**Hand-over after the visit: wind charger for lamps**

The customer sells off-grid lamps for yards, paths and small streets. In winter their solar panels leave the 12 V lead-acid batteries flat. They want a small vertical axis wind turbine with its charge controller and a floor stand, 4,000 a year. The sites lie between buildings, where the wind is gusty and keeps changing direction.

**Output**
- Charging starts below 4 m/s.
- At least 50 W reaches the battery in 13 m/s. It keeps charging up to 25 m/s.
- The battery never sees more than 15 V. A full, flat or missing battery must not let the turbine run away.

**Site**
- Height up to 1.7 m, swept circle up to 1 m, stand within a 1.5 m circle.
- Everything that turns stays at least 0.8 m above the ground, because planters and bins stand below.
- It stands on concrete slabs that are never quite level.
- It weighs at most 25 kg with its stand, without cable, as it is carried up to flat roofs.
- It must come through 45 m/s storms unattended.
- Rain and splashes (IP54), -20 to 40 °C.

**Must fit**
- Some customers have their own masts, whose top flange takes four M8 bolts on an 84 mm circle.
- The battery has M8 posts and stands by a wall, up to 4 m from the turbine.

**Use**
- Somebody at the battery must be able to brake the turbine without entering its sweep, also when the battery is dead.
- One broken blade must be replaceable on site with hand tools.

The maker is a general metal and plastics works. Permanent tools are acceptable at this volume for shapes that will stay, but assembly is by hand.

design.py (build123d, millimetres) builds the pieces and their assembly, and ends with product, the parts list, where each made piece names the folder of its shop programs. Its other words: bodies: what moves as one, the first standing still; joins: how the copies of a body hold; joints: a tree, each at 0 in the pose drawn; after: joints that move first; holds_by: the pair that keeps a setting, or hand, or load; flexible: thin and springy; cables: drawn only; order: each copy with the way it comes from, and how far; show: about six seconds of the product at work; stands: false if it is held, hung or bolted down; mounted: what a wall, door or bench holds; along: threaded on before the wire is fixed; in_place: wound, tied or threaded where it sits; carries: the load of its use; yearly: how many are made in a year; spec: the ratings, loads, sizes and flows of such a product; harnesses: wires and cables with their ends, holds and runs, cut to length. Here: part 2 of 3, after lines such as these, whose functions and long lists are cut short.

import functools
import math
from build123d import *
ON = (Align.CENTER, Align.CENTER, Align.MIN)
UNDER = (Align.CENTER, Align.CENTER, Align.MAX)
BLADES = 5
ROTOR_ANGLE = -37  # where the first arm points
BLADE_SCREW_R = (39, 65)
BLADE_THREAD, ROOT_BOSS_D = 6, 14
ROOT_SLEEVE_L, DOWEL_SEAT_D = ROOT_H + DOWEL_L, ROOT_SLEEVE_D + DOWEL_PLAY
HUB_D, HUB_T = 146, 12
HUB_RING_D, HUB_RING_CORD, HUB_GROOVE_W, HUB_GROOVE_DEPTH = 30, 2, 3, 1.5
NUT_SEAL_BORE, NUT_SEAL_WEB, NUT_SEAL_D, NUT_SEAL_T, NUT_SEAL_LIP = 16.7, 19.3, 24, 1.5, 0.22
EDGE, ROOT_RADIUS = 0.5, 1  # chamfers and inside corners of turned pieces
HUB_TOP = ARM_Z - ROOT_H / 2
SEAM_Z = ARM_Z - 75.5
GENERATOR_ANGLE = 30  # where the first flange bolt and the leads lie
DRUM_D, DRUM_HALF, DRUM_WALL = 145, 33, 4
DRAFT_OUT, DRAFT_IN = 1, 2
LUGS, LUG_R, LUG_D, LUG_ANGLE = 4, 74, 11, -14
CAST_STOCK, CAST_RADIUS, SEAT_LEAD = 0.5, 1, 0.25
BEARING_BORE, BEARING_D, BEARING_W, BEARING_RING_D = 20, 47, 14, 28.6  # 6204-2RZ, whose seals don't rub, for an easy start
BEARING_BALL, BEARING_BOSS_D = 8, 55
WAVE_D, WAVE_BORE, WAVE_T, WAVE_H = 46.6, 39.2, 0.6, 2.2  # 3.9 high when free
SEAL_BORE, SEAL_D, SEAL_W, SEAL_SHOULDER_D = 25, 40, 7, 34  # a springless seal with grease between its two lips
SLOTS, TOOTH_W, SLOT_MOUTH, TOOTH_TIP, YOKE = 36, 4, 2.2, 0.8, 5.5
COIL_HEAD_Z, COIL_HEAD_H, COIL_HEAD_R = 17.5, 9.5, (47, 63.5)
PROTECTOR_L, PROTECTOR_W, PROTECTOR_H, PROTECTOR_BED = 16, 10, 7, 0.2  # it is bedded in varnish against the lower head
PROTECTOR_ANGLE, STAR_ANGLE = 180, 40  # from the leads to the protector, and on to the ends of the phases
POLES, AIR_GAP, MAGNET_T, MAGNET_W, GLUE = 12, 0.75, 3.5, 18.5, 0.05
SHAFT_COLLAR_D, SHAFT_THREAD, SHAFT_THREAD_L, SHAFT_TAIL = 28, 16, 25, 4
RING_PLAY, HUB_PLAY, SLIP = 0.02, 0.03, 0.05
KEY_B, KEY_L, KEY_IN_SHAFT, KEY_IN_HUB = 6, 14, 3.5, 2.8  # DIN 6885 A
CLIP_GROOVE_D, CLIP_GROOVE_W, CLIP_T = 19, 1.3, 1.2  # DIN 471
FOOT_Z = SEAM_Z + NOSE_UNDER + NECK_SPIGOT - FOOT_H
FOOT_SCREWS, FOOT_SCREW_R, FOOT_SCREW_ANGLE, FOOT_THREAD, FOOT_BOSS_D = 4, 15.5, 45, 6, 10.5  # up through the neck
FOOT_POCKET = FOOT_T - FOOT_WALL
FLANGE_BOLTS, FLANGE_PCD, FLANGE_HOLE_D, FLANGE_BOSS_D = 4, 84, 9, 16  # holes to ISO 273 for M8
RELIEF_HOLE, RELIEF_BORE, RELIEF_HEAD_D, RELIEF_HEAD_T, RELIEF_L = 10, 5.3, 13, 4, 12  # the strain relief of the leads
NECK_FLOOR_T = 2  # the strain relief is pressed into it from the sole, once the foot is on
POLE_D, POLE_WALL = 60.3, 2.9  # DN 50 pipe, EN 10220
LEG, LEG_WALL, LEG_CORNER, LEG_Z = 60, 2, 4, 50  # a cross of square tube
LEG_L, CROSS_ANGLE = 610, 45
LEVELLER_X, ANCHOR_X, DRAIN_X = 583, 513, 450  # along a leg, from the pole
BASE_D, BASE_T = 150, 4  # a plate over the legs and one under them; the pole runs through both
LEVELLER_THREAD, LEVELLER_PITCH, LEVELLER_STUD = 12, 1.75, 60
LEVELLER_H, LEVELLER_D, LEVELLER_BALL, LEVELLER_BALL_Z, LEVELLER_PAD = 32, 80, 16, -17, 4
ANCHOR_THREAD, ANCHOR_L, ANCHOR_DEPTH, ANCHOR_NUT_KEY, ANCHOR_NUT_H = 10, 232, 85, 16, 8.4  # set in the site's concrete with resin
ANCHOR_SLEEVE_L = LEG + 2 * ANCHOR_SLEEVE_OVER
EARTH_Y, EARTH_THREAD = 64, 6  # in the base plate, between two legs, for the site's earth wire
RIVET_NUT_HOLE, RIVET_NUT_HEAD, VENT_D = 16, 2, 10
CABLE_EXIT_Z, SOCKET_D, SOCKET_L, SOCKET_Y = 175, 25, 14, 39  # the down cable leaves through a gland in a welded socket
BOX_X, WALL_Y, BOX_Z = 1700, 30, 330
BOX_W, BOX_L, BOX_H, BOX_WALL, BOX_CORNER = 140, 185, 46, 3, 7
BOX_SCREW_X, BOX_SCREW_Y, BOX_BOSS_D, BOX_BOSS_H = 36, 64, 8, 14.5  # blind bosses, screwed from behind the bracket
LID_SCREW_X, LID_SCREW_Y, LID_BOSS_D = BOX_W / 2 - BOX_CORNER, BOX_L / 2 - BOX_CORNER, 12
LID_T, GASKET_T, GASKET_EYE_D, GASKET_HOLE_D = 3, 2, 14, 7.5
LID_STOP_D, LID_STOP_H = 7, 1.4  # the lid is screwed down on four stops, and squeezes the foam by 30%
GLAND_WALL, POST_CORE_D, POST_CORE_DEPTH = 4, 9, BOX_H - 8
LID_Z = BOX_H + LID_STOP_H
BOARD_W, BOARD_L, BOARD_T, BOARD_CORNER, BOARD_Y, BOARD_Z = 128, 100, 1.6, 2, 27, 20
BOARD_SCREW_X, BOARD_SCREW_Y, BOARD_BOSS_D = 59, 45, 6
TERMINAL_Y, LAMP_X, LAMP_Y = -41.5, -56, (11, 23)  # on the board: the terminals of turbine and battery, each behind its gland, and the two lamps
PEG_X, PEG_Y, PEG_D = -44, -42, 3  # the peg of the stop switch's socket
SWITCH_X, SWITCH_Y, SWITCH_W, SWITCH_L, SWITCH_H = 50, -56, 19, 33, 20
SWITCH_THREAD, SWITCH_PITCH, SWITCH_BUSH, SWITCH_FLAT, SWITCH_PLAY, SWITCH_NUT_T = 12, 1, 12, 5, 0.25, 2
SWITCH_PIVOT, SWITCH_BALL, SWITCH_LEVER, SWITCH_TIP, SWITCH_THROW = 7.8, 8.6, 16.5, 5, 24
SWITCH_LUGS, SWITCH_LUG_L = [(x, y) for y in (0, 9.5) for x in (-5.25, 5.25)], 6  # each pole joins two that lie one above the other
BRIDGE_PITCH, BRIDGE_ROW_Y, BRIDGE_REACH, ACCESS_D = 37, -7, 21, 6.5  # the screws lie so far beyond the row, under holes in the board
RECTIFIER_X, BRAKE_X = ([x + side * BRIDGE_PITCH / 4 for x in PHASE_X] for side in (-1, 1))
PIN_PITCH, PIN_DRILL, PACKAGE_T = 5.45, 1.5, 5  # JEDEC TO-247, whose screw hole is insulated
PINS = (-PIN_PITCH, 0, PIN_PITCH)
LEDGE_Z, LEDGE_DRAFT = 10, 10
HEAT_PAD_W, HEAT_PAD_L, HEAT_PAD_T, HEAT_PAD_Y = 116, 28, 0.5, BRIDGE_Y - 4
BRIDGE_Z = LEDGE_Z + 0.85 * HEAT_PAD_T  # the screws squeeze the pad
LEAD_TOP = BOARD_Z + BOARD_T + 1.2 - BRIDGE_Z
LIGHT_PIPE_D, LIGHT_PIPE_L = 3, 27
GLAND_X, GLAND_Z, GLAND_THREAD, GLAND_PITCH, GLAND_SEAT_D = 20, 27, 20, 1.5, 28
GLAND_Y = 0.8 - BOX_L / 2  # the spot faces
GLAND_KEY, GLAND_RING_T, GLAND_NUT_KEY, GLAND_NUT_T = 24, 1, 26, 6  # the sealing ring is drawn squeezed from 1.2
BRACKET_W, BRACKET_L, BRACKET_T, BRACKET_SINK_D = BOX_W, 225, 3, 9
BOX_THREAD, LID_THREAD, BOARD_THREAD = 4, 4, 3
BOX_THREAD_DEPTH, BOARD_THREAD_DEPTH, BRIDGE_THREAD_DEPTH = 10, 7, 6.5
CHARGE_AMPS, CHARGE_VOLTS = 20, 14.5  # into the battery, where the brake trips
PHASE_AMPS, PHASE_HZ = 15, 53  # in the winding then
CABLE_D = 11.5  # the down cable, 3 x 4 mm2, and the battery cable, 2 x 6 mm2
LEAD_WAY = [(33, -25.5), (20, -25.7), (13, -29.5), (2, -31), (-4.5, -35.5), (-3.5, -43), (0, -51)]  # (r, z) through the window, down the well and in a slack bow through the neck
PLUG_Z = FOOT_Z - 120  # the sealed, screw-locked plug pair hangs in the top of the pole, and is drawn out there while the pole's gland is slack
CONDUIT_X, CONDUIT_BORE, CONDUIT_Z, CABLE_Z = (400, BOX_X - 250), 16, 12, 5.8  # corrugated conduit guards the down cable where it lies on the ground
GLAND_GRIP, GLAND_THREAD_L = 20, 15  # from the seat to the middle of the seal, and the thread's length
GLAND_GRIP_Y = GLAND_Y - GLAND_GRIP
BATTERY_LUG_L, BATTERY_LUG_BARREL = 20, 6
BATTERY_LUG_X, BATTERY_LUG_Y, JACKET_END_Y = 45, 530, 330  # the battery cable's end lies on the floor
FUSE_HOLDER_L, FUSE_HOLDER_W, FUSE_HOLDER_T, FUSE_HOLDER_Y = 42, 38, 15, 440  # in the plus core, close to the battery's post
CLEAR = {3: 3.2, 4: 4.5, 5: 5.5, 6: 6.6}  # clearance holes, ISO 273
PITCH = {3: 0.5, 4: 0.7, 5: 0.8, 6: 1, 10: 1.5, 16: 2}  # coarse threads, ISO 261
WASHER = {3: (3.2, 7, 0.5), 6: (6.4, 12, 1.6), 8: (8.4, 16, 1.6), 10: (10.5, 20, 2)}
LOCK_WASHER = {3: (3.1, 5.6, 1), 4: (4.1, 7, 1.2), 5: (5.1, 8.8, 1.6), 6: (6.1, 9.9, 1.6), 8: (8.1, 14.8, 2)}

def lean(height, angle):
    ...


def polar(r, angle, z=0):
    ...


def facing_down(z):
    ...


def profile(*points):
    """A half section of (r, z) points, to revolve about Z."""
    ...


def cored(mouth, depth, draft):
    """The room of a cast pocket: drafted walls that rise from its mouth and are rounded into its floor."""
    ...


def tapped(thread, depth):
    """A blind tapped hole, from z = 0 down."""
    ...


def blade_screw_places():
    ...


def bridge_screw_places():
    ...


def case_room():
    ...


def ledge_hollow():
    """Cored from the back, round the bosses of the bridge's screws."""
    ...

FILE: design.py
def case_casting():
    with BuildPart() as case:
        with BuildSketch(facing_down(BOX_H)):  # widest at the rim, where the die parts
            RectangleRounded(BOX_W, BOX_L, BOX_CORNER)
        extrude(amount=BOX_H, taper=DRAFT_OUT)
        fillet(case.faces().sort_by(Axis.Z)[0].edges(), CAST_RADIUS)
        add(case_room(), mode=Mode.SUBTRACT)
        add(ledge_hollow(), mode=Mode.SUBTRACT)
        with BuildSketch(Plane.XY.offset(BOX_H)):
            with GridLocations(2 * LID_SCREW_X, 2 * LID_SCREW_Y, 2, 2):
                Circle(LID_STOP_D / 2)
        extrude(amount=LID_STOP_H, taper=2 * DRAFT_IN)
        with BuildSketch(mode=Mode.PRIVATE) as post:  # the corner posts are cored from the back
            Circle(POST_CORE_D / 2)
        with GridLocations(2 * LID_SCREW_X, 2 * LID_SCREW_Y, 2, 2):
            add(cored(post.sketch, POST_CORE_DEPTH, 2.5), mode=Mode.SUBTRACT)
    return case.part


def make_controller_case():
    with BuildPart() as case:
        add(case_casting())
        with Locations((0, BOARD_Y, BOARD_Z)), GridLocations(2 * BOARD_SCREW_X, 2 * BOARD_SCREW_Y, 2, 2):
            add(tapped(BOARD_THREAD, BOARD_THREAD_DEPTH), mode=Mode.SUBTRACT)
        with Locations((0, 0, LEDGE_Z)), Locations(*bridge_screw_places()):
            add(tapped(BOARD_THREAD, BRIDGE_THREAD_DEPTH), mode=Mode.SUBTRACT)
        with GridLocations(2 * LID_SCREW_X, 2 * LID_SCREW_Y, 2, 2):
            Hole(LID_THREAD / 2)  # the gasket's eyes shut these off from the room
        with Locations(facing_down(0)), GridLocations(2 * BOX_SCREW_X, 2 * BOX_SCREW_Y, 2, 2):
            add(tapped(BOX_THREAD, BOX_THREAD_DEPTH), mode=Mode.SUBTRACT)
        with Locations(*[Plane((x, GLAND_Y, GLAND_Z), z_dir=(0, -1, 0)) for x in (-GLAND_X, GLAND_X)]):
            Cylinder(GLAND_SEAT_D / 2, 2, align=ON, mode=Mode.SUBTRACT)
            Cylinder(GLAND_THREAD / 2, 4 * BOX_WALL, mode=Mode.SUBTRACT)  # M20 x 1.5, EN 60423
    return case.part


def box_mouth(boss=LID_BOSS_D):
    with BuildSketch() as mouth:
        Rectangle(BOX_W - 2 * BOX_WALL, BOX_L - 2 * BOX_WALL)
        with GridLocations(BOX_W, BOX_L, 2, 2):
            RectangleRounded(2 * BOX_CORNER + boss, 2 * BOX_CORNER + boss, boss / 2 - 1, mode=Mode.SUBTRACT)
        fillet(mouth.vertices().filter_by(lambda v: abs(v.X) > BOX_W / 2 - BOX_WALL - 0.01 or abs(v.Y) > BOX_L / 2 - BOX_WALL - 0.01), 2.5)
    return mouth.sketch


def switch_bush(play=0):
    with BuildSketch() as bush:
        Circle(SWITCH_THREAD / 2 + play)
        with Locations((SWITCH_FLAT + play, 0)):
            Rectangle(SWITCH_THREAD, SWITCH_THREAD, align=(Align.MIN, Align.CENTER), mode=Mode.SUBTRACT)
    return bush.sketch


def lid_outline(hole=CLEAR[LID_THREAD]):
    keyed = switch_bush(SWITCH_PLAY)
    with BuildSketch() as outline:
        RectangleRounded(BOX_W, BOX_L, BOX_CORNER)
        with GridLocations(2 * LID_SCREW_X, 2 * LID_SCREW_Y, 2, 2):
            Circle(hole / 2, mode=Mode.SUBTRACT)
        with Locations((SWITCH_X, SWITCH_Y)):
            add(keyed, mode=Mode.SUBTRACT)
    return outline.sketch


def make_controller_lid():
    with BuildPart() as lid:
        extrude(lid_outline(), LID_T)
        with Locations(*[(LAMP_X, BOARD_Y + y) for y in LAMP_Y]):
            Hole(LIGHT_PIPE_D / 2)
    return lid.part


def make_lid_gasket():
    with BuildPart() as gasket:
        extrude(lid_outline(GASKET_HOLE_D), GASKET_T)
        extrude(box_mouth(GASKET_EYE_D), GASKET_T, mode=Mode.SUBTRACT)
    return gasket.part


def make_controller_board():
    with BuildPart() as board:
        with BuildSketch():
            RectangleRounded(BOARD_W, BOARD_L, BOARD_CORNER)
            with GridLocations(2 * BOARD_SCREW_X, 2 * BOARD_SCREW_Y, 2, 2):
                Circle(CLEAR[BOARD_THREAD] / 2, mode=Mode.SUBTRACT)
            with Locations((0, -BOARD_Y)), Locations(*bridge_screw_places()):
                Circle(ACCESS_D / 2, mode=Mode.SUBTRACT)
            with Locations(*[(x + pin, BRIDGE_ROW_Y) for x in RECTIFIER_X + BRAKE_X for pin in PINS]):
                Circle(PIN_DRILL / 2, mode=Mode.SUBTRACT)
            with Locations((PEG_X, PEG_Y)):
                Circle(PEG_D / 2, mode=Mode.SUBTRACT)
        extrude(amount=BOARD_T)
    return board.part


def make_heat_pad():
    with BuildPart() as pad:
        with BuildSketch():
            RectangleRounded(HEAT_PAD_W, HEAT_PAD_L, 2)
            with Locations((0, -HEAT_PAD_Y)), Locations(*bridge_screw_places()):
                Circle(CLEAR[BOARD_THREAD] / 2, mode=Mode.SUBTRACT)
        extrude(amount=HEAT_PAD_T)
    return pad.part


# ================================================================ Standard parts
def hexagon(across, height):
    corner = across / math.sqrt(3)
    bevel = lean(corner - across / 2, 38)
    with BuildPart() as prism:
        with BuildSketch():
            RegularPolygon(across / 2, 6, major_radius=False)
        extrude(amount=height)
        revolve(profile((0, 0), (across / 2 - 0.05, 0), (corner + 0.05, bevel), (corner + 0.05, height - bevel), (across / 2 - 0.05, height), (0, height)), Axis.Z, mode=Mode.INTERSECT)
    return prism.part


def shank(d, length):
    with BuildPart() as rod:
        Cylinder(d / 2, length, align=UNDER)
        chamfer(rod.edges().sort_by(Axis.Z)[0], min(0.6, 0.12 * d))
    return rod.part


def cap_screw(d, length, head, key):
    with BuildPart() as screw:
        Cylinder(head / 2, d, align=ON)
        chamfer(screw.edges().sort_by(Axis.Z)[-1], 0.08 * d)
        with BuildSketch(Plane.XY.offset(d)):
            RegularPolygon(key / 2, 6, major_radius=False)
        extrude(amount=-0.55 * d, mode=Mode.SUBTRACT)
        add(shank(d, length))
    return screw.part


def pan_screw(d, length, head, height):
    with BuildPart() as screw:
        Cylinder(head / 2, height, align=ON)
        fillet(screw.edges().sort_by(Axis.Z)[-1], height / 2)
        with BuildSketch(Plane.XY.offset(height)):
            Rectangle(d, d / 4)
            Rectangle(d / 4, d)
        extrude(amount=-0.6 * height, mode=Mode.SUBTRACT)
        add(shank(d, length))
    return screw.part


def hex_nut(d, across, height):
    with BuildPart() as nut:
        add(hexagon(across, height))
        Hole(d / 2)
    return nut.part


def ring(bore, outside, height, split=False):
    with BuildPart() as washer:
        Cylinder(outside / 2, height, align=ON)
        Hole(bore / 2)
        if split:
            with Locations(Location((outside / 2, 0, height / 2), (30, 0, 0))):
                Box(outside * 0.7, 0.4, 4 * height, mode=Mode.SUBTRACT)
    return washer.part


def make_blade_screw():
    return cap_screw(6, 60, 10, 5)


def make_foot_screw():
    return cap_screw(6, 35, 10, 5)


def make_earth_screw():
    return cap_screw(6, 10, 10, 5)


def make_housing_screw():
    return cap_screw(5, 60, 8.5, 4)


def make_case_screw():
    with BuildPart() as screw:
        Cone(BOX_THREAD / 2, 1.12 * BOX_THREAD, 0.62 * BOX_THREAD, align=UNDER)
        add(shank(BOX_THREAD, 12))
        with BuildSketch():
            RegularPolygon(1.25, 6, major_radius=False)
        extrude(amount=-1.5, mode=Mode.SUBTRACT)
    return screw.part


def make_lid_screw():
    return pan_screw(4, 12, 8, 3.1)


def make_board_screw():
    return pan_screw(3, 8, 5.6, 2.4)


def make_bridge_screw():
    return pan_screw(3, 12, 5.6, 2.4)


def make_flange_bolt():
    with BuildPart() as bolt:
        add(hexagon(13, 5.3))
        add(shank(8, 45))
    return bolt.part


def make_flange_nut():
    return hex_nut(8, 13, 6.8)


def make_leveller_nut():
    return hex_nut(LEVELLER_THREAD, 18, 10.8)


def make_anchor_stud():
    """What stands above the ground"""
    return shank(ANCHOR_THREAD, ANCHOR_L - ANCHOR_DEPTH)


def make_anchor_nut():
    return hex_nut(ANCHOR_THREAD, ANCHOR_NUT_KEY, ANCHOR_NUT_H)


def make_anchor_lock_nut():
    with BuildPart() as nut:
        Cylinder(7.5, 11.4, align=ON)  # the collar holds the nylon insert
        fillet(nut.edges().sort_by(Axis.Z)[-1], 1.1)
        add(hexagon(ANCHOR_NUT_KEY, ANCHOR_NUT_H))
        Hole(ANCHOR_THREAD / 2)
    return nut.part


def make_blade_washer():
    return ring(*WASHER[BLADE_THREAD])


def make_blade_nut():
    with BuildPart() as nut:
        Cylinder(4.7, 7, align=ON)  # the collar holds the nylon insert
        fillet(nut.edges().sort_by(Axis.Z)[-1], 0.7)
        add(hexagon(10, 5.2))
        Hole(BLADE_THREAD / 2)
    return nut.part


def make_shaft_nut():
    with BuildPart() as nut:
        Cylinder(11.4, 32, align=ON)
        fillet(nut.edges().sort_by(Axis.Z)[-1], 11.3)
        add(hexagon(24, 12.8))
        Cylinder(SHAFT_THREAD / 2, 19.2, align=ON, mode=Mode.SUBTRACT)
    return nut.part


def make_washer_m3():
    return ring(*WASHER[3])


def make_washer_m6():
    return ring(*WASHER[6])


def make_washer_m8():
    return ring(*WASHER[8])


def make_anchor_washer():
    return ring(*WASHER[ANCHOR_THREAD])


def make_lock_washer_m3():
    return ring(*LOCK_WASHER[3], split=True)


def make_lock_washer_m4():
    return ring(*LOCK_WASHER[4], split=True)


def make_lock_washer_m5():
    return ring(*LOCK_WASHER[5], split=True)


def make_lock_washer_m6():
    return ring(*LOCK_WASHER[6], split=True)


def make_lock_washer_m8():
    return ring(*LOCK_WASHER[8], split=True)


def make_hub_o_ring():
    with BuildPart() as o_ring:
        Torus((HUB_RING_D + HUB_RING_CORD) / 2, HUB_RING_CORD / 2)
    return o_ring.part


def make_bonded_seal_ring():
    return ring(NUT_SEAL_WEB, NUT_SEAL_D, NUT_SEAL_T)


def make_bonded_seal_lip():
    r, wide, half = NUT_SEAL_BORE / 2, (NUT_SEAL_WEB - NUT_SEAL_BORE) / 2, NUT_SEAL_T / 2
    side = [(0, 0.4 * half), (0.25, half + NUT_SEAL_LIP), (0.5, half + NUT_SEAL_LIP), (1, half)]
    with BuildPart() as lip:
        revolve(profile(*[(r + share * wide, half - way * z) for way in (1, -1) for share, z in side[::way]]), Axis.Z)
    return lip.part


def ball_row():
    """The room that the balls sweep"""
    with BuildPart() as balls:
        with Locations((0, 0, BEARING_W / 2)):
            Torus((BEARING_BORE + BEARING_D) / 4, BEARING_BALL / 2)
    return balls.part


def make_bearing_inner_ring():
    with BuildPart() as inner:
        add(ring(BEARING_BORE, BEARING_RING_D, BEARING_W))
        add(ball_row(), mode=Mode.SUBTRACT)
    return inner.part


def make_bearing_outer_ring():
    with BuildPart() as outer:
        add(ring(BEARING_RING_D + 0.1, BEARING_D, BEARING_W))
        add(ball_row())
        with Locations((0, 0, 0), (0, 0, BEARING_W)):  # the seals lie a little below the ring's faces
            Cylinder(BEARING_D / 2 - 4.3, 0.6, mode=Mode.SUBTRACT)
    return outer.part


def make_wave_washer():
    wave = (WAVE_H - WAVE_T) / 2
    edges = [Edge.make_spline([tuple(polar(d / 2, a, wave + wave * math.cos(math.radians(3 * a)))) for a in range(0, 360, 10)], periodic=True) for d in (WAVE_BORE, WAVE_D)]
    with BuildPart() as washer:
        extrude(Face.make_surface_from_curves(*edges), amount=WAVE_T, dir=(0, 0, 1))
    return washer.part


def make_shaft_seal():
    """The weather side lies on z = 0. The outer lip rises from it to the sleeve and sheds water outward; the inner one keeps the grease."""
    r, h, w = SEAL_BORE / 2, (SEAL_D - SEAL_BORE) / 2, SEAL_W
    case = [(0.93, 0), (1, 0.1), (1, 0.9), (0.93, 1), (0.76, 1), (0.72, 0.95), (0.72, 0.28)]
    lip = [(0.35, 0.28), (0.1, 0.8), (0, 0.72), (0.2, 0.25), (0.2, 0.14), (0, 0.04), (0, -0.03), (0.35, 0)]
    with BuildPart() as seal:
        revolve(profile(*[(r + a * h, b * w) for a, b in case + lip]), Axis.Z)
    return seal.part


def make_shaft_circlip():
    inner, width, lug, gap = CLIP_GROOVE_D / 2, 2.6, 4, 3.6
    across = (gap + lug) / 2
    with BuildPart() as clip:
        with BuildSketch():
            with Locations((0, 0.2 * width)):
                Circle(inner + 0.8 * width)
            with Locations((-across, -0.6 * inner), (across, -0.6 * inner)):
                Rectangle(lug, inner + lug, align=(Align.CENTER, Align.MAX))
            Circle(inner + lug, mode=Mode.INTERSECT)
            Circle(inner, mode=Mode.SUBTRACT)
            Rectangle(gap, inner + 2 * lug, align=(Align.CENTER, Align.MAX), mode=Mode.SUBTRACT)
            down = math.sqrt((inner + lug / 2) ** 2 - across**2)
            with Locations((-across, -down), (across, -down)):
                Circle(1, mode=Mode.SUBTRACT)
        extrude(amount=CLIP_T)
    return clip.part


def make_hub_key():
    with BuildPart() as key:
        with BuildSketch():
            SlotOverall(KEY_L, KEY_B)
        extrude(amount=KEY_B)
        chamfer(key.edges().filter_by(Plane.XY), 0.3)
    return key.part


def make_strain_relief():
    """Its head lies on z = 0. The hole presses its halves shut on the leads, and its barb snaps behind the wall"""
    bore, neck, head, tip = RELIEF_BORE / 2, RELIEF_HOLE / 2, RELIEF_HEAD_D / 2, RELIEF_HEAD_T - RELIEF_L
    with BuildPart() as bush:
        revolve(profile((bore, tip), (neck - 0.9, tip), (neck + 0.5, -NECK_FLOOR_T), (neck, -NECK_FLOOR_T), (neck, 0), (head, 0), (head, RELIEF_HEAD_T),
                        (bore, RELIEF_HEAD_T)), Axis.Z)
        fillet(bush.edges().group_by(Axis.Z)[-1], 1.5)
        Box(RELIEF_HEAD_D, 0.3, RELIEF_L, align=UNDER, mode=Mode.SUBTRACT)
    return bush.part


def make_cable_gland():
    """Tightened on its cable; the hexagon stands on z = 0. Its long thread lines the pole's socket, so that the cable touches no steel edge."""
    with BuildPart() as gland:
        Cylinder(11.5, 27, align=ON)
        fillet(gland.edges().sort_by(Axis.Z)[-1], 4)
        add(hexagon(GLAND_KEY, 5))
        with Locations((0, 0, 8)):
            add(hexagon(GLAND_KEY, 10))
        add(shank(GLAND_THREAD, GLAND_THREAD_L))
        Hole(CABLE_D / 2 + SLIP)
        with Locations((0, 0, 12)):
            Cylinder(7.4, 2 * GLAND_THREAD_L, align=UNDER, mode=Mode.SUBTRACT)
    return gland.part


def make_gland_ring():
    return ring(GLAND_THREAD + 0.2, GLAND_KEY, GLAND_RING_T)


def make_gland_locknut():
    return hex_nut(GLAND_THREAD, GLAND_NUT_KEY, GLAND_NUT_T)


def to_247():
    """The back lies on z = 0 with its hole on the origin; the leads leave toward -y and are bent up through the board."""
    wide, long, head, lead_z = 15.8, 20.6, 5.6, 2.6
    with BuildPart() as lead:
        with BuildLine(Plane.YZ):
            FilletPolyline((head - long, lead_z), (-BRIDGE_REACH, lead_z), (-BRIDGE_REACH, LEAD_TOP), radius=1.2)
        with BuildSketch(Plane.XZ.offset(long - head)):
            with Locations((0, lead_z)):
                Rectangle(1.2, 0.6)
        sweep()
    with BuildPart() as package:
        with Locations((0, head - long / 2)):
            Box(wide, long, PACKAGE_T, align=ON)
        chamfer(package.edges().group_by(Axis.Z)[-1], EDGE)
        Hole(1.8)
        with Locations(*[(pin, 0) for pin in PINS]):
            add(lead.part)
    return package.part


def make_rectifier_mosfet():
    return to_247()


def make_brake_mosfet():
    return to_247()


def make_thermal_protector():
    """In its sleeve, bedded against the coil head on +x; its three leads leave toward +y"""
    with BuildPart() as protector:
        with BuildSketch():
            with Locations((COIL_HEAD_R[0] - PROTECTOR_W, 0)):
                Rectangle(2 * PROTECTOR_W, PROTECTOR_L, align=(Align.MIN, Align.CENTER))
            Circle(COIL_HEAD_R[0] - PROTECTOR_BED, mode=Mode.INTERSECT)
        extrude(amount=PROTECTOR_H / 2, both=True)
        fillet(protector.edges().filter_by(Axis.Y).group_by(Axis.X)[0], 2)
    return protector.part


def make_light_pipe():
    """The lid's outer face lies on z = 0."""
    with BuildPart() as pipe:
        Cylinder(2, 0.8, align=ON)
        fillet(pipe.edges().sort_by(Axis.Z)[-1], 0.6)
        Cylinder(LIGHT_PIPE_D / 2 + 0.03, LID_T, align=UNDER)  # crush ribs
        Cylinder(LIGHT_PIPE_D / 2 - 0.1, LIGHT_PIPE_L, align=UNDER)
    return pipe.part


def make_stop_switch():
    """Its shoulder lies on z = 0, with the bush above it and the solder lugs under the case."""
    with BuildPart() as switch:
        Box(SWITCH_W, SWITCH_L, SWITCH_H, align=UNDER)
        chamfer(switch.edges().filter_by(Axis.Z), 1)
        extrude(switch_bush(), SWITCH_BUSH)
        chamfer(switch.edges().group_by(Axis.Z)[-1], EDGE)
        with Locations((0, 0, SWITCH_PIVOT)):
            Sphere((SWITCH_BALL + SLIP) / 2, mode=Mode.SUBTRACT)
            Cylinder(0.4 * SWITCH_BALL, SWITCH_BUSH, align=ON, mode=Mode.SUBTRACT)
        with Locations((0, 0, -SWITCH_H)), Locations(*SWITCH_LUGS):
            Box(4, 0.8, SWITCH_LUG_L, align=UNDER)
    return switch.part


def make_switch_lever():
    """Upright, with its ball on the origin."""
    with BuildPart() as lever:
        Sphere(SWITCH_BALL / 2)
        Cone(0.35 * SWITCH_TIP, SWITCH_TIP / 2, SWITCH_LEVER + SWITCH_TIP / 2, align=ON)
        fillet(lever.edges().sort_by(Axis.Z)[-1], 0.45 * SWITCH_TIP)
    return lever.part


def make_switch_ring():
    return ring(SWITCH_THREAD, 17, GLAND_RING_T)


def make_switch_nut():
    return hex_nut(SWITCH_THREAD, 14, SWITCH_NUT_T)


def make_fuse_holder():
    """Lies on its side on z = 0, its wires along y, the cap over the blade fuse toward +x."""
    with BuildPart() as holder:
        with Locations((-FUSE_HOLDER_T / 2, 0)):
            Box(FUSE_HOLDER_W, FUSE_HOLDER_L - 10, FUSE_HOLDER_T, align=(Align.MIN, Align.CENTER, Align.MIN))
        fillet(holder.edges(), 2)
        with Locations((0, 0, FUSE_HOLDER_T / 2)):
            Cylinder(4.5, FUSE_HOLDER_L, rotation=(90, 0, 0))  # the wire seals
    return holder.part


def make_battery_lug():
    """The ring lies on z = 0, and the wire leaves along +x."""
    with BuildPart() as lug:
        with BuildSketch():
            Circle(7)
            Rectangle(BATTERY_LUG_L - 5, 5, align=(Align.MIN, Align.CENTER))
            Circle(4.2, mode=Mode.SUBTRACT)  # for an M8 stud, DIN 46234
        extrude(amount=1)
        with BuildSketch(Plane.YZ.offset(BATTERY_LUG_L)):
            with Locations((0, BATTERY_LUG_BARREL / 2)):
                Circle(BATTERY_LUG_BARREL / 2 - 0.05)
                Circle(1.8, mode=Mode.SUBTRACT)
        extrude(amount=-6)
    return lug.part


def make_rivet_nut():
    with BuildPart() as nut:
        Cylinder(11.5, RIVET_NUT_HEAD, align=ON)
        add(shank(RIVET_NUT_HOLE, 23))
        Hole(LEVELLER_THREAD / 2)
        Cylinder(6.8, 23, mode=Mode.SUBTRACT)  # the neck that folds
    return nut.part


def make_leveller_stud():
    with BuildPart() as stud:
        Cylinder(LEVELLER_THREAD / 2, LEVELLER_STUD, align=ON)
        chamfer(stud.edges().sort_by(Axis.Z)[-1], 1)
        with Locations((0, 0, -7)):
            add(hexagon(17, 7))
        with Locations((0, 0, LEVELLER_BALL_Z)):
            Sphere(LEVELLER_BALL / 2)
            Cylinder(4.6, -7 - LEVELLER_BALL_Z, align=ON)
    return stud.part

def make_leveller_base():
    sole, top, r = LEVELLER_PAD - LEVELLER_H, LEVELLER_BALL_Z + 3.8, LEVELLER_D / 2
    with BuildPart() as base:
        revolve(profile((0, sole), (r, sole), (r, sole + 5.2), (13.6, top - 3.2), (11.5, top), (0, top)), Axis.Z)
        fillet(base.edges().filter_by(GeomType.CIRCLE).group_by(SortBy.RADIUS)[-1].sort_by(Axis.Z)[-1], 2)
        with Locations((0, 0, sole)):
            Cylinder(r - 1, LEVELLER_PAD, align=UNDER)  # rubber pad
        with Locations((0, 0, LEVELLER_BALL_Z)):
            Sphere(LEVELLER_BALL / 2 + 0.1, mode=Mode.SUBTRACT)
    return base.part


def make_tube_plug():
    """The tube's end lies on z = 0."""
    inside, deep = LEG - 2 * LEG_WALL, 17
    with BuildPart() as plug:
        with BuildSketch():
            RectangleRounded(LEG, LEG, LEG_CORNER)
        extrude(amount=5)
        fillet(plug.faces().sort_by(Axis.Z)[-1].edges(), 2)
        with BuildSketch():
            RectangleRounded(inside - 2.4, inside - 2.4, 1)
        extrude(amount=-deep)
        with BuildSketch(*[Plane.XY.offset(-3.7 * k) for k in range(1, 5)]):
            RectangleRounded(inside + 0.06, inside + 0.06, LEG_CORNER - LEG_WALL)  # the ribs bite in the tube
        extrude(amount=0.9)
        Box(inside - 5.6, inside - 5.6, deep, align=UNDER, mode=Mode.SUBTRACT)
    return plug.part


# ================================================================ Places
GENERATOR = Location((0, 0, SEAM_Z), (0, 0, GENERATOR_ANGLE))
FOOT = Location((0, 0, FOOT_Z), (0, 0, GENERATOR_ANGLE))
SHAFT = Location((0, 0, SEAM_Z), (0, 0, ROTOR_ANGLE))
PROTECTOR = GENERATOR * Location((0, 0, -COIL_HEAD_Z - COIL_HEAD_H / 2), (0, 0, PROTECTOR_ANGLE))
POLE = Rot(0, 0, -90)  # its cable leaves toward the controller
CABLE_EXIT = POLE * Location((0, SOCKET_Y, CABLE_EXIT_Z), (-90, 0, 0))
EARTH = Pos(0, EARTH_Y, LEG_Z + LEG + BASE_T)
BOX = Location((BOX_X, WALL_Y - BRACKET_T, BOX_Z), (90, 0, 0))
BATTERY_END = Location((BOX_X + GLAND_X, WALL_Y, 0), (0, 0, 180))
BATTERY_LUGS = [BATTERY_END * Location((way * BATTERY_LUG_X, BATTERY_LUG_Y, 0), (0, 0, -90)) for way in (1, -1)]
FUSE_HOLDER = BATTERY_END * Pos(BATTERY_LUG_X, FUSE_HOLDER_Y, 0)
SWITCH = BOX * Pos(SWITCH_X, SWITCH_Y, LID_Z - GLAND_RING_T)
FLIP = Rot(180, 0, 0)
UP, DOWN, BACK, FRONT, RIGHT = [0, 0, 1], [0, 0, -1], [0, 1, 0], [0, -1, 0], [1, 0, 0]


def around(frame, count, r=0, start=0):
    return [frame * Rot(0, 0, start + 360 * k / count) * Pos(r, 0, 0) for k in range(count)]


def corners(x, y, z, middle=0):
    return [BOX * Pos(i * x, middle + j * y, z) for i in (-1, 1) for j in (-1, 1)]


def point(frame, x, y, z):
    return list((frame * Pos(x, y, z)).position)


def copies(name, count):
    return [f"{name}-{k}" for k in range(1, count + 1)]


def put(what, way, travel):
    return {"put": [what] if isinstance(what, str) else what, "from": way, "travel": travel}


def fuse_end(way):
    return {"on": "Fuse holder-1", "drawn": "Fuse holder-1", "by": "lead", "at": point(FUSE_HOLDER, 0, -way[1] * FUSE_HOLDER_L / 2, FUSE_HOLDER_T / 2), "out": way}


def lug_end(k):
    lug = f"Battery lug-{k}"
    return {"on": lug, "drawn": lug, "by": "ring M8", "at": point(BATTERY_LUGS[k - 1], BATTERY_LUG_L, 0, BATTERY_LUG_BARREL / 2), "out": BACK}


def bolt_down(k):
    """Washers and nut go in from the side, under the drum; the bolt comes up beside the pole."""
    angle = GENERATOR_ANGLE + 360 * k / FLANGE_BOLTS
    loose = (f"Washer M8-{FLANGE_BOLTS + k + 1}", f"Lock washer M8-{k + 1}", f"Flange nut-{k + 1}", f"Washer M8-{k + 1}")
    return [*(put(copy, polar(1, angle), 60) for copy in loose), {"put": [f"Flange bolt-{k + 1}"], "path": [[0, 0, -55], polar(80, angle)]}]


def bolt_blade(k):
    """Washer and nut go in from the side, between hub plate and drum; the screw comes down through its sleeve."""
    out, reach = polar(1, ROTOR_ANGLE + 360 * (k // 2) / BLADES), HUB_D / 2 + 15 - BLADE_SCREW_R[k % 2]
    return [put(f"Blade washer-{len(BLADE_SCREWS) + k + 1}", out, reach), put(f"Blade nut-{k + 1}", out, reach),
            put(f"Blade washer-{k + 1}", UP, 15), put(f"Blade screw-{k + 1}", UP, 70)]


def sleeve_blade(k):
    """A blade with its two sleeves pressed in is set on the hub plate."""
    blade = [{"put": [f"Blade-{k}"]}, put([f"Root sleeve-{2 * k - 1}", f"Root sleeve-{2 * k}"], UP, ROOT_SLEEVE_L + 5)]
    return [{"group": f"blade {k}", "steps": blade}, put(f"@blade {k}", UP, 60)]


def level(k):
    """A leveller takes its lock nut, and is screwed up into the cross."""
    foot = [{"put": [f"Leveller stud-{k}", f"Leveller base-{k}"]}, put(f"Leveller nut-{k}", UP, LEVELLER_STUD)]
    return [{"group": f"leveller {k}", "steps": foot}, put(f"@leveller {k}", DOWN, 60)]


def anchor(k):
    """A stud is screwed down through the levelled leg and its lower nut, into the resin. Once that has set, both nuts are tightened on the sleeve."""
    beside = polar(1, CROSS_ANGLE + 90 * k)
    return [put(f"Anchor washer-{k}", beside, LEG), put(f"Anchor nut-{k}", beside, LEG), put(f"Anchor stud-{k}", UP, ANCHOR_L),
            put(f"Anchor washer-{len(ANCHORS) + k}", UP, 45), put(f"Anchor lock nut-{k}", UP, 45)]


BLADE_SCREWS = [Rot(0, 0, ROTOR_ANGLE) * Pos(x, y, HUB_TOP) for x, y in blade_screw_places()]
LUG_SCREWS = [at * Pos(0, 0, -DRUM_HALF) * FLIP for at in around(GENERATOR, LUGS, LUG_R, LUG_ANGLE)]
NECK_SCREWS = [at * Pos(0, 0, FOOT_POCKET) * FLIP for at in around(FOOT, FOOT_SCREWS, FOOT_SCREW_R, FOOT_SCREW_ANGLE)]
BRIDGE_SCREWS = [BOX * Pos(x, y, BRIDGE_Z) for x, y in bridge_screw_places()]
BOARD_SCREWS = corners(BOARD_SCREW_X, BOARD_SCREW_Y, BOARD_Z + BOARD_T, BOARD_Y)
LID_SCREWS = corners(LID_SCREW_X, LID_SCREW_Y, LID_Z + LID_T)
CASE_SCREWS = [at * FLIP for at in corners(BOX_SCREW_X, BOX_SCREW_Y, -BRACKET_T)]
CASE_GLANDS = [BOX * Pos(x, GLAND_Y, GLAND_Z) * Rot(90, 0, 0) for x in (-GLAND_X, GLAND_X)]
GLAND_PANEL = GLAND_WALL - BOX_L / 2 - GLAND_Y + lean(BOX_H - GLAND_Z + GLAND_NUT_KEY / 2, DRAFT_IN)  # between ring and locknut
MAST_BOLTS = around(FOOT, FLANGE_BOLTS, FLANGE_PCD / 2)
CROSS_ARMS = around(Pos(0, 0, LEG_Z), 4, POLE_D / 2, CROSS_ANGLE)
CROSS_TUBES = copies("Cross leg", 4)
ANCHORS = [at * Pos(ANCHOR_X, 0, LEG / 2) for at in CROSS_ARMS]
ANCHOR_UNDERS, ANCHOR_TOPS = ([at * side * Pos(0, 0, ANCHOR_SLEEVE_L / 2) for at in ANCHORS] for side in (FLIP, Pos()))
SWITCH_WAY = [point(BOX, *place) for place in ((48, -42, 9), (42, -32, 18), (33, -33, 35), (14, -42, 40), (-18, -58, 40), (-38, -60, 34))]  # over both cables, so that the lid lifts off
BRIDGE = copies("Rectifier MOSFET", 3) + copies("Brake MOSFET", 3)

WHITE, STAINLESS = "#f2f1ee paint", "stainless steel"
BEARING = "BEARING 6204"
LEVELLER = "levelling foot M12 x 60, steel base 80, rubber pad, 500 kg"
TOGGLE = "sealed toggle switch M12, flatted bush, on-off, DPST, 25 A 125 V, IP67, solder lugs"
MOSFET = "N-channel MOSFET IRFP4468, 100 V 2.6 milliohms, TO-247AC"
NUT_SEAL = "bonded seal M16, 16.7 x 24 x 1.5, stainless ring, nitrile, 400 bar"

product = {
    "name": "Five-scoop vertical axis wind turbine",
    "yearly": 4000,
    "pieces": {
        "Blade": {"folder": "blade", "material": "PA6-GF30", "finish": "#9c1428 plastic"},
        "Hub plate": {"folder": "hub_plate", "material": "aluminium 6061-T6", "finish": "aluminium"},
        "Top plate": {"folder": "top_plate", "material": "stainless steel 304", "finish": STAINLESS},
        "Upper housing": {"folder": "upper_housing", "material": "aluminium A380", "finish": WHITE},
        "Lower housing": {"folder": "lower_housing", "material": "aluminium A380", "finish": WHITE},
        "Foot": {"folder": "foot", "material": "aluminium A380", "finish": WHITE},
        "Stator core": {"folder": "stator_core", "material": "electrical steel M400-50A", "finish": "dark grey steel"},
        "Slot liner": {"folder": "slot_liner", "material": "aramid paper", "finish": "#e9e2c8 plastic"},
        "Slot wedge": {"folder": "slot_wedge", "material": "pultruded GRP", "finish": "#c9c27a plastic"},  # class H epoxy glass
        "Winding": {"folder": "winding", "material": "copper winding", "finish": "copper"},
        "Rotor core": {"folder": "rotor_core", "material": "free-cutting steel 11SMnPb30", "finish": "zinc steel"},
        "Magnet": {"folder": "magnet", "material": "magnet NdFeB", "finish": "nickel"},  # N42SH, north and south outward in turn
        "Shaft": {"folder": "shaft", "material": "steel C45", "finish": "zinc steel"},
        "Seal sleeve": {"folder": "seal_sleeve", "material": "stainless steel 420", "finish": STAINLESS},
        "Mast flange": {"folder": "mast_flange", "material": "mild steel S235", "finish": WHITE},
        "Pole": {"folder": "pole", "material": "mild steel S235", "finish": WHITE},
        "Gland socket": {"folder": "gland_socket", "material": "mild steel S235", "finish": WHITE},
        "Cross leg": {"folder": "cross_leg", "material": "mild steel S235", "finish": WHITE},
        "Base plate": {"folder": "base_plate", "material": "mild steel S235", "finish": WHITE},
        "Anchor sleeve": {"folder": "anchor_sleeve", "material": "mild steel S235", "finish": WHITE},
        "Controller bracket": {"folder": "controller_bracket", "material": "aluminium 5052-H32", "finish": "black paint"},
        "Controller case": {"folder": "controller_case", "material": "aluminium A380", "finish": "black paint"},
        "Controller lid": {"folder": "controller_lid", "material": "aluminium 5052-H32", "finish": "black paint"},
        "Lid gasket": {"folder": "lid_gasket", "material": "foam", "finish": "black foam"},  # closed-cell EPDM
        "Heat pad": {"folder": "heat_pad", "material": "silicone", "finish": "grey rubber"},
        "Controller board": {"folder": "controller_board", "material": "FR4", "finish": "green plastic"},
        "Root sleeve": {"folder": "root_sleeve", "material": "stainless steel 303", "finish": STAINLESS},
        "Seam gasket": {"folder": "seam_gasket", "material": "rubber EPDM", "finish": "black rubber"},
        "Shaft washer": {"folder": "shaft_washer", "material": "stainless steel 304", "finish": STAINLESS},
        "Bearing inner ring": {"bought": BEARING},
        "Bearing outer ring": {"bought": BEARING},
        "Wave washer": {"bought": "wave spring washer for bearing 6204, 46.6 x 39.2 x 0.6, 90 N", "material": "spring steel", "finish": "bright steel", "grams": 2.3, "flexible": True},
        "Shaft seal": {"bought": "rotary shaft seal 25 x 40 x 7, type KC, with dust lip, without spring, nbr", "material": "rubber", "finish": "black rubber", "grams": 9},
        "Hub O-ring": {"bought": "ORING 30x2"},
        "Bonded seal ring": {"bought": NUT_SEAL, "material": STAINLESS, "finish": STAINLESS, "grams": 1.86},
        "Bonded seal lip": {"bought": NUT_SEAL, "material": "rubber", "finish": "black rubber", "grams": 0.14},
        "Thermal protector": {"bought": "three-phase star point thermal protector, bimetal, sealed, opens at 160 C, closes at 120 C, 25 A 250 V, breaks 60 A, with leads",
                              "material": "steel", "finish": "#e9e2c8 plastic", "grams": 4},
        "Shaft circlip": {"bought": "shaft circlip DIN 471 20 x 1.2, groove 19 x 1.3", "material": "spring steel", "finish": "blackened spring steel", "grams": 1.3},
        "Hub key": {"bought": "parallel key DIN6885 A 6 x 6 x 14, steel C45", "material": "steel C45", "finish": "bright steel", "grams": 3.6},
        "Strain relief": {"bought": "strain relief bush, hole 10, round cord 5.3, panel to 2, nylon, holds 80 N", "material": "pa6", "finish": "black plastic", "grams": 0.95},
        "Cable gland": {"bought": "cable gland M20 x 1.5, long thread 15 mm, nylon, IP68, tightened on an 11.5 mm cable", "material": "pa6", "finish": "black plastic", "grams": 12,
                        "threads": [{"male": True, "d": GLAND_THREAD, "pitch": GLAND_PITCH, "from": [0, 0, 0], "to": [0, 0, -GLAND_THREAD_L]}]},
        "Gland ring": {"bought": "flat sealing ring for an M20 gland thread, 20.2 x 24 x 1.2, nbr", "material": "rubber", "finish": "black rubber", "grams": 0.2},
        "Gland locknut": {"bought": "nylon locknut M20 x 1.5, 26 across, 6 thick", "material": "pa6", "finish": "black plastic", "grams": 1.9,
                          "threads": [{"male": False, "d": GLAND_THREAD, "pitch": GLAND_PITCH, "from": [0, 0, 0], "to": [0, 0, GLAND_NUT_T]}]},
        "Rectifier MOSFET": {"bought": f"{MOSFET}, 0.7 W lost", "material": "epoxy moulding compound", "finish": "black plastic", "grams": 6},
        "Brake MOSFET": {"bought": f"{MOSFET}, 5 W lost", "material": "epoxy moulding compound", "finish": "black plastic", "grams": 6},
        "Light pipe": {"bought": "press-fit light pipe 3 x 27, ribbed, clear polycarbonate", "material": "PC", "finish": "clear", "grams": 0.2},
        "Stop switch": {"bought": TOGGLE, "material": "thermoset plastic", "finish": "black plastic", "grams": 24,
                        "threads": [{"male": True, "d": SWITCH_THREAD, "pitch": SWITCH_PITCH, "from": [0, 0, GLAND_RING_T], "to": [0, 0, SWITCH_BUSH]}]},
        "Switch lever": {"bought": TOGGLE, "material": "brass", "finish": "chrome", "grams": 4.6},
        "Switch ring": {"bought": "flat sealing ring for an M12 switch bush, 12 x 17 x 1.2, nbr", "material": "rubber", "finish": "black rubber", "grams": 0.15},
        "Switch nut": {"bought": "thin panel nut M12x1, hexagon 14, 2 thick, brass", "material": "brass", "finish": "nickel", "grams": 1,
                       "threads": [{"male": False, "d": SWITCH_THREAD, "pitch": SWITCH_PITCH, "from": [0, 0, 0], "to": [0, 0, SWITCH_NUT_T]}]},
        "Fuse holder": {"bought": "splash-proof in-line blade fuse holder for 6 mm2 wire, with a 25 A 32 V fuse", "material": "rubber", "finish": "black rubber", "grams": 22},
        "Battery lug": {"bought": "crimp ring terminal M8, bare, 4-6 mm2, DIN 46234", "material": "copper, tinned", "finish": "tin", "grams": 2.2},
        "Rivet nut": {"bought": "blind rivet nut M12, flat head, sheet 1-4, steel", "material": "zinc steel", "finish": "zinc steel", "grams": 18,
                      "threads": [{"male": False, "d": LEVELLER_THREAD, "pitch": LEVELLER_PITCH, "from": [0, 0, -11.5], "to": [0, 0, -23]}]},
        "Leveller stud": {"bought": LEVELLER, "material": "zinc steel", "finish": "zinc steel", "grams": 80,
                          "threads": [{"male": True, "d": LEVELLER_THREAD, "pitch": LEVELLER_PITCH, "from": [0, 0, 0], "to": [0, 0, LEVELLER_STUD]}]},
        "Leveller base": {"bought": LEVELLER, "material": "zinc steel", "finish": "zinc steel", "grams": 150},
        "Leveller nut": {"bought": "ISO4032 M12"},
        "Anchor stud": {"bought": f"resin anchor stud M10 x {ANCHOR_L}, stainless A4-70, cut from threaded rod, set {ANCHOR_DEPTH} deep", "material": STAINLESS, "finish": STAINLESS, "grams": 116,
                        "threads": [{"male": True, "d": ANCHOR_THREAD, "pitch": PITCH[ANCHOR_THREAD], "from": [0, 0, 0], "to": [0, 0, ANCHOR_DEPTH - ANCHOR_L]}]},
        "Anchor nut": {"bought": "ISO4032 M10", "finish": STAINLESS},
        "Anchor lock nut": {"bought": "ISO7040 M10", "finish": STAINLESS},  # tightened to 30 N m against the nut below
        "Anchor washer": {"bought": "ISO7089 M10", "finish": STAINLESS},
        "Tube plug": {"bought": "tube end plug or cap, plug for tube 60 x 60 x 2-3", "material": "polyethylene", "finish": "black plastic", "grams": 19.4},
        "Blade screw": {"bought": "ISO4762 M6x60", "finish": STAINLESS},  # tightened to 7 N m on its sleeve
        "Blade washer": {"bought": "ISO7089 M6", "finish": STAINLESS},
        "Blade nut": {"bought": "ISO7040 M6", "finish": STAINLESS},
        "Shaft nut": {"bought": "DIN1587 M16", "finish": STAINLESS},  # tightened to 50 N m with threadlocker; the key carries the torque
        "Housing screw": {"bought": "ISO4762 M5x60", "finish": STAINLESS},  # tightened to 3 N m, which shuts the land
        "Foot screw": {"bought": "ISO4762 M6x35", "finish": STAINLESS},
        "Flange bolt": {"bought": "ISO4017 M8x45", "finish": STAINLESS},
        "Flange nut": {"bought": "ISO4032 M8", "finish": STAINLESS},
        "Earth screw": {"bought": "ISO4762 M6x10", "finish": STAINLESS},
        "Case screw": {"bought": "ISO10642 M4x12", "finish": STAINLESS},
        "Lid screw": {"bought": "ISO7045 M4x12", "finish": STAINLESS},
        "Board screw": {"bought": "ISO7045 M3x8"},
        "Bridge screw": {"bought": "ISO7045 M3x12"},
        "Washer M3": {"bought": "ISO7089 M3"},
        "Washer M6": {"bought": "ISO7089 M6", "finish": STAINLESS},
        "Washer M8": {"bought": "ISO7089 M8", "finish": STAINLESS},
        "Lock washer M3": {"bought": "spring lock washer M3, DIN 7980, square section, 3.1 x 5.6 x 1", "material": STAINLESS, "finish": STAINLESS, "grams": 0.1},
        "Lock washer M4": {"bought": "spring lock washer M4, DIN 7980, square section, 4.1 x 7 x 1.2", "material": STAINLESS, "finish": STAINLESS, "grams": 0.2},
        "Lock washer M5": {"bought": "spring lock washer M5, DIN 7980, square section, 5.1 x 8.8 x 1.6", "material": STAINLESS, "finish": STAINLESS, "grams": 0.4},
        "Lock washer M6": {"bought": "spring lock washer M6, DIN 7980, square section, 6.1 x 9.9 x 1.6", "material": STAINLESS, "finish": STAINLESS, "grams": 0.5},
        "Lock washer M8": {"bought": "spring lock washer M8, DIN 127 B, 8.1 x 14.8 x 2", "material": STAINLESS, "finish": STAINLESS, "grams": 1.7},
    },
    "bodies": {
        "stand": ["Pole-1"],
        "rotor": ["Shaft-1", "Rotor core-1", *copies("Magnet", POLES), *copies("Bearing inner ring", 2), "Shaft circlip-1", "Seal sleeve-1", "Hub key-1",
                  "Hub plate-1", "Hub O-ring-1", "Shaft washer-1", "Bonded seal ring-1", "Bonded seal lip-1", "Shaft nut-1", *copies("Blade", BLADES), "Top plate-1",
                  *copies("Root sleeve", 2 * BLADES), *copies("Blade screw", 2 * BLADES), *copies("Blade washer", 4 * BLADES), *copies("Blade nut", 2 * BLADES)],
        "lever": ["Switch lever-1"],
    },
    "joins": [
        # MIG fillet welds; the stand is coated afterwards
        *([plate, tube, "weld"] for plate in copies("Base plate", 2) for tube in ("Pole-1", *CROSS_TUBES)),
        ["Mast flange-1", "Pole-1", "weld"], ["Gland socket-1", "Pole-1", "weld"],
        *([sleeve, tube, "weld"] for sleeve, tube in zip(copies("Anchor sleeve", 4), CROSS_TUBES)),
        *([nut, tube, "crimp"] for nut, tube in zip(copies("Rivet nut", 4), CROSS_TUBES)),  # their necks are folded behind the wall
        *([plug, tube, "press"] for plug, tube in zip(copies("Tube plug", 4), CROSS_TUBES)),
        # the baked varnish binds the stator
        *([part, "Stator core-1", "glue"] for part in copies("Slot liner", SLOTS) + copies("Slot wedge", SLOTS)),
        *(["Winding-1", liner, "glue"] for liner in copies("Slot liner", SLOTS)),
        ["Thermal protector-1", "Winding-1", "glue"],  # laced on before the dip
        ["Stator core-1", "Lower housing-1", "press"],  # with retaining compound, as the seat widens when warm
        ["Shaft seal-1", "Upper housing-1", "press"],
        ["Seal sleeve-1", "Shaft-1", "glue"],  # anaerobic sealant fills its bore
        ["Rotor core-1", "Shaft-1", "press"],
        *([inner, "Shaft-1", "press"] for inner in copies("Bearing inner ring", 2)),
        *([magnet, "Rotor core-1", "glue"] for magnet in copies("Magnet", POLES)),  # spaced by a jig while the epoxy cures
        ["Shaft circlip-1", "Shaft-1", "snap"],
        *([sleeve, f"Blade-{k // 2 + 1}", "press"] for k, sleeve in enumerate(copies("Root sleeve", 2 * BLADES))),
        *([pipe, "Controller lid-1", "press"] for pipe in copies("Light pipe", 2)),  # with sealant under their heads
        ["Heat pad-1", "Controller case-1", "glue"],  # self-adhesive
        *([device, "Controller board-1", "solder"] for device in BRIDGE),
        ["Strain relief-1", "Foot-1", "snap"],
    ],
    # No motor drives it: the wind turns it anticlockwise seen from above, ridges leading.
    # In the rated 13 m/s it takes 13% of the wind's 690 W: 90 W at the shaft, 3.3 N m at 260 rpm.
    "joints": [{"name": "rotor", "type": "hinge", "on": "stand", "moves": "rotor", "at": [0, 0, SEAM_Z], "axis": UP, "holds_by": "load"},
               {"name": "stop switch", "type": "hinge", "on": "stand", "moves": "lever", "at": point(SWITCH, 0, 0, SWITCH_PIVOT), "axis": RIGHT,
                "range": [0, SWITCH_THROW], "holds_by": ["Stop switch-1", "Switch lever-1"]}],
    # Supply: the winding, three phases in star, 13.5 V between lines at the rated 260 rpm (26 Hz). It reaches the bridge through the leads and the down cable.
    # A boost stage charges from 60 rpm and the bridge from about 205 rpm: 65 W in the rated 13 m/s, 110 W in 16, 180 W in 20, and 290 W (20 A) in 25.
    # There, at 530 rpm, the bridge's MOSFETs short the winding, until the wind has stayed under 20 m/s for three minutes. So they do on a full battery,
    # and so does the stop switch, which needs no battery. The battery cable has a 25 A fuse at each end.
    # Shorted, the rotor idles at 90 rpm in 13 m/s (6.4 A) and at 255 rpm in 20 (14 A, copper 95 K over the air). The insulation bears 180 C.
    # In a lasting storm the protector opens the star point at 160 C until the winding has cooled; meanwhile the rotor runs free, at 1400 rpm at most.
    "harnesses": [
        {"name": "Generator leads", "after": "@stator",
         "ends": {"coil": {"on": "Winding-1", "by": "solder", "at": point(GENERATOR, COIL_HEAD_R[0], 0, -COIL_HEAD_Z - COIL_HEAD_H / 2 - 1),
                           "out": polar(-1, GENERATOR_ANGLE, -0.25), "row": polar(1, GENERATOR_ANGLE + 90), "pitch": 2.7},
                  "plug": {"by": "M23 3", "at": [0, 0, PLUG_Z], "out": UP, "row": RIGHT, "mates": "Down cable.plug", "fitted_in_place": True, "after": "@generator"}},
         "holds": {"relief": {"by": "Strain relief-1", "at": [0, 0, FOOT_Z + FOOT_POCKET + NECK_FLOOR_T / 2], "along": DOWN, "after": "Strain relief-1"}},  # the generator breathes through its slit
         "runs": [{"via": ["coil", 80, *(point(GENERATOR, r, 0, z) for r, z in LEAD_WAY), "relief"], "dressed": True, "cover": "white sleeve"},
                  ["relief", 70, "plug"]],
         "wires": [[net, f"coil.{pin}", f"plug.{pin}", "2.5 mm2 red PTFE", PHASE_AMPS] for pin, net in enumerate("UVW", 1)]},
        {"name": "Star point", "after": "Thermal protector-1",
         "ends": {"protector": {"on": "Thermal protector-1", "by": "lead", "at": point(PROTECTOR, COIL_HEAD_R[0] - PROTECTOR_W / 2, PROTECTOR_L / 2, 0),
                                "out": polar(1, GENERATOR_ANGLE + PROTECTOR_ANGLE + 90), "row": polar(1, GENERATOR_ANGLE), "pitch": 2.1},
                  "coil": {"on": "Winding-1", "by": "weld", "at": point(PROTECTOR, *polar(COIL_HEAD_R[0], STAR_ANGLE)),
                           "out": polar(-1, GENERATOR_ANGLE + PROTECTOR_ANGLE + 2 * STAR_ANGLE), "row": UP, "pitch": 2.1}},
         "runs": [{"via": ["protector", 23, "coil"], "dressed": True}],
         "wires": [[f"{phase}2", f"protector.{pin}", f"coil.{pin}", "AWG16 white PTFE", PHASE_AMPS] for pin, phase in enumerate("UVW", 1)]},
        {"name": "Down cable", "after": "@controller",
         "ends": {"plug": {"by": "M23 3", "at": [0, 0, PLUG_Z], "out": DOWN, "row": RIGHT, "mates": "Generator leads.plug", "fitted_in_place": True, "after": "@generator"},
                  "bridge": {"board": "Controller board-1", "ref": "J1", "out": DOWN}},
         "holds": {"exit": {"by": "Cable gland-3", "at": point(CABLE_EXIT, 0, 0, GLAND_GRIP), "along": RIGHT, "after": "@generator"},
                   **{end: {"at": [x, 0, CONDUIT_Z], "along": RIGHT} for end, x in zip(("near", "far"), CONDUIT_X)},
                   "gland": {"by": "Cable gland-1", "at": point(BOX, -GLAND_X, GLAND_GRIP_Y, GLAND_Z), "along": UP}},
         "runs": [["plug", 785, [-10, 0, CABLE_EXIT_Z + 60], "exit", 400, "near"],
                  {"via": ["near", CONDUIT_X[1] - CONDUIT_X[0], "far"], "cover": f"conduit {CONDUIT_BORE}"}, ["far", 365, "gland", 85, "bridge"]],
         "cables": [{"kind": "3x4 cable", "d": CABLE_D, "from": "plug", "to": "bridge",
                     "cores": [[net, str(pin), str(pin), colour, PHASE_AMPS] for pin, (net, colour) in enumerate(zip("UVW", ("brown", "black", "grey")), 1)]}]},
        {"name": "Battery cable", "after": "Battery lug-1",
         "ends": {"output": {"board": "Controller board-1", "ref": "J2", "out": DOWN},
                  "jacket": {"by": "strip", "at": point(BATTERY_END, 0, JACKET_END_Y, CABLE_Z), "along": FRONT},
                  "fuse": fuse_end(BACK),
                  "minus": lug_end(2)},
         "holds": {"gland": {"by": "Cable gland-2", "at": point(BOX, GLAND_X, GLAND_GRIP_Y, GLAND_Z), "along": DOWN}},
         "runs": [["output", 85, "gland", 430, "jacket"], ["jacket", 188, "minus"], ["jacket", 105, "fuse"]],
         "cables": [{"kind": "2x6 cable", "d": CABLE_D, "from": "output", "to": "jacket", "cores": [["GND", "1", "1", "black", CHARGE_AMPS], ["+BATT", "2", "2", "red", CHARGE_AMPS]]}],
         "wires": [["GND", "jacket.1", "minus.1", "6 mm2 black", CHARGE_AMPS], ["+BATT", "jacket.2", "fuse.1", "6 mm2 red", CHARGE_AMPS]]},  # the cable's own cores
        {"name": "Fuse tail", "after": "Battery lug-1", "ends": {"fuse": fuse_end(FRONT), "plus": lug_end(1)},
         "runs": [["fuse", 51, "plus"]], "wires": [["+BATT", "fuse.1", "plus.1", "6 mm2 red", CHARGE_AMPS]]},
        {"name": "Switch lead", "after": "Lid gasket-1",
         "ends": {"switch": {"on": "Stop switch-1", "by": "solder", "at": point(SWITCH, 0, SWITCH_LUGS[-1][1] / 2, -SWITCH_H - SWITCH_LUG_L), "out": BACK,
                             "pins": {str(pin): point(SWITCH, x, y, -SWITCH_H - SWITCH_LUG_L) for pin, (x, y) in enumerate(SWITCH_LUGS, 1)}},
                  "board": {"board": "Controller board-1", "ref": "J3", "out": DOWN}},
         "runs": [["switch", 170, *SWITCH_WAY, "board"]],
         "wires": [[net, f"switch.{pin}", f"board.{pin}", f"1.5 mm2 {colour} silicone", PHASE_AMPS]
                   for pin, (net, colour) in enumerate(zip("VVUW", ("black", "black", "brown", "grey")), 1)]},
    ],
    "order": [
        {"put": ["Base plate-1"]},
        *(put(tube, UP, 20) for tube in CROSS_TUBES),
        put("Base plate-2", UP, 20),
        put("Pole-1", UP, 90),
        put("Mast flange-1", UP, 30),
        put("Gland socket-1", RIGHT, 15),
        put(copies("Anchor sleeve", 4), UP, ANCHOR_SLEEVE_L),
        put(copies("Rivet nut", 4), DOWN, 30),
        *(step for k in range(1, 5) for step in level(k)),
        *(put(plug, polar(1, CROSS_ANGLE + 90 * k), 25) for k, plug in enumerate(copies("Tube plug", 4))),
        put("Gland ring-3", RIGHT, 15), put("Cable gland-3", RIGHT, 15),
        put("Washer M6-1", UP, 15), put("Lock washer M6-5", UP, 15), put("Earth screw-1", UP, 20),
        *(step for k in range(1, 5) for step in anchor(k)),
        {"group": "board", "steps": [{"put": ["Controller board-1"]}, put(BRIDGE, BACK, 15)]},
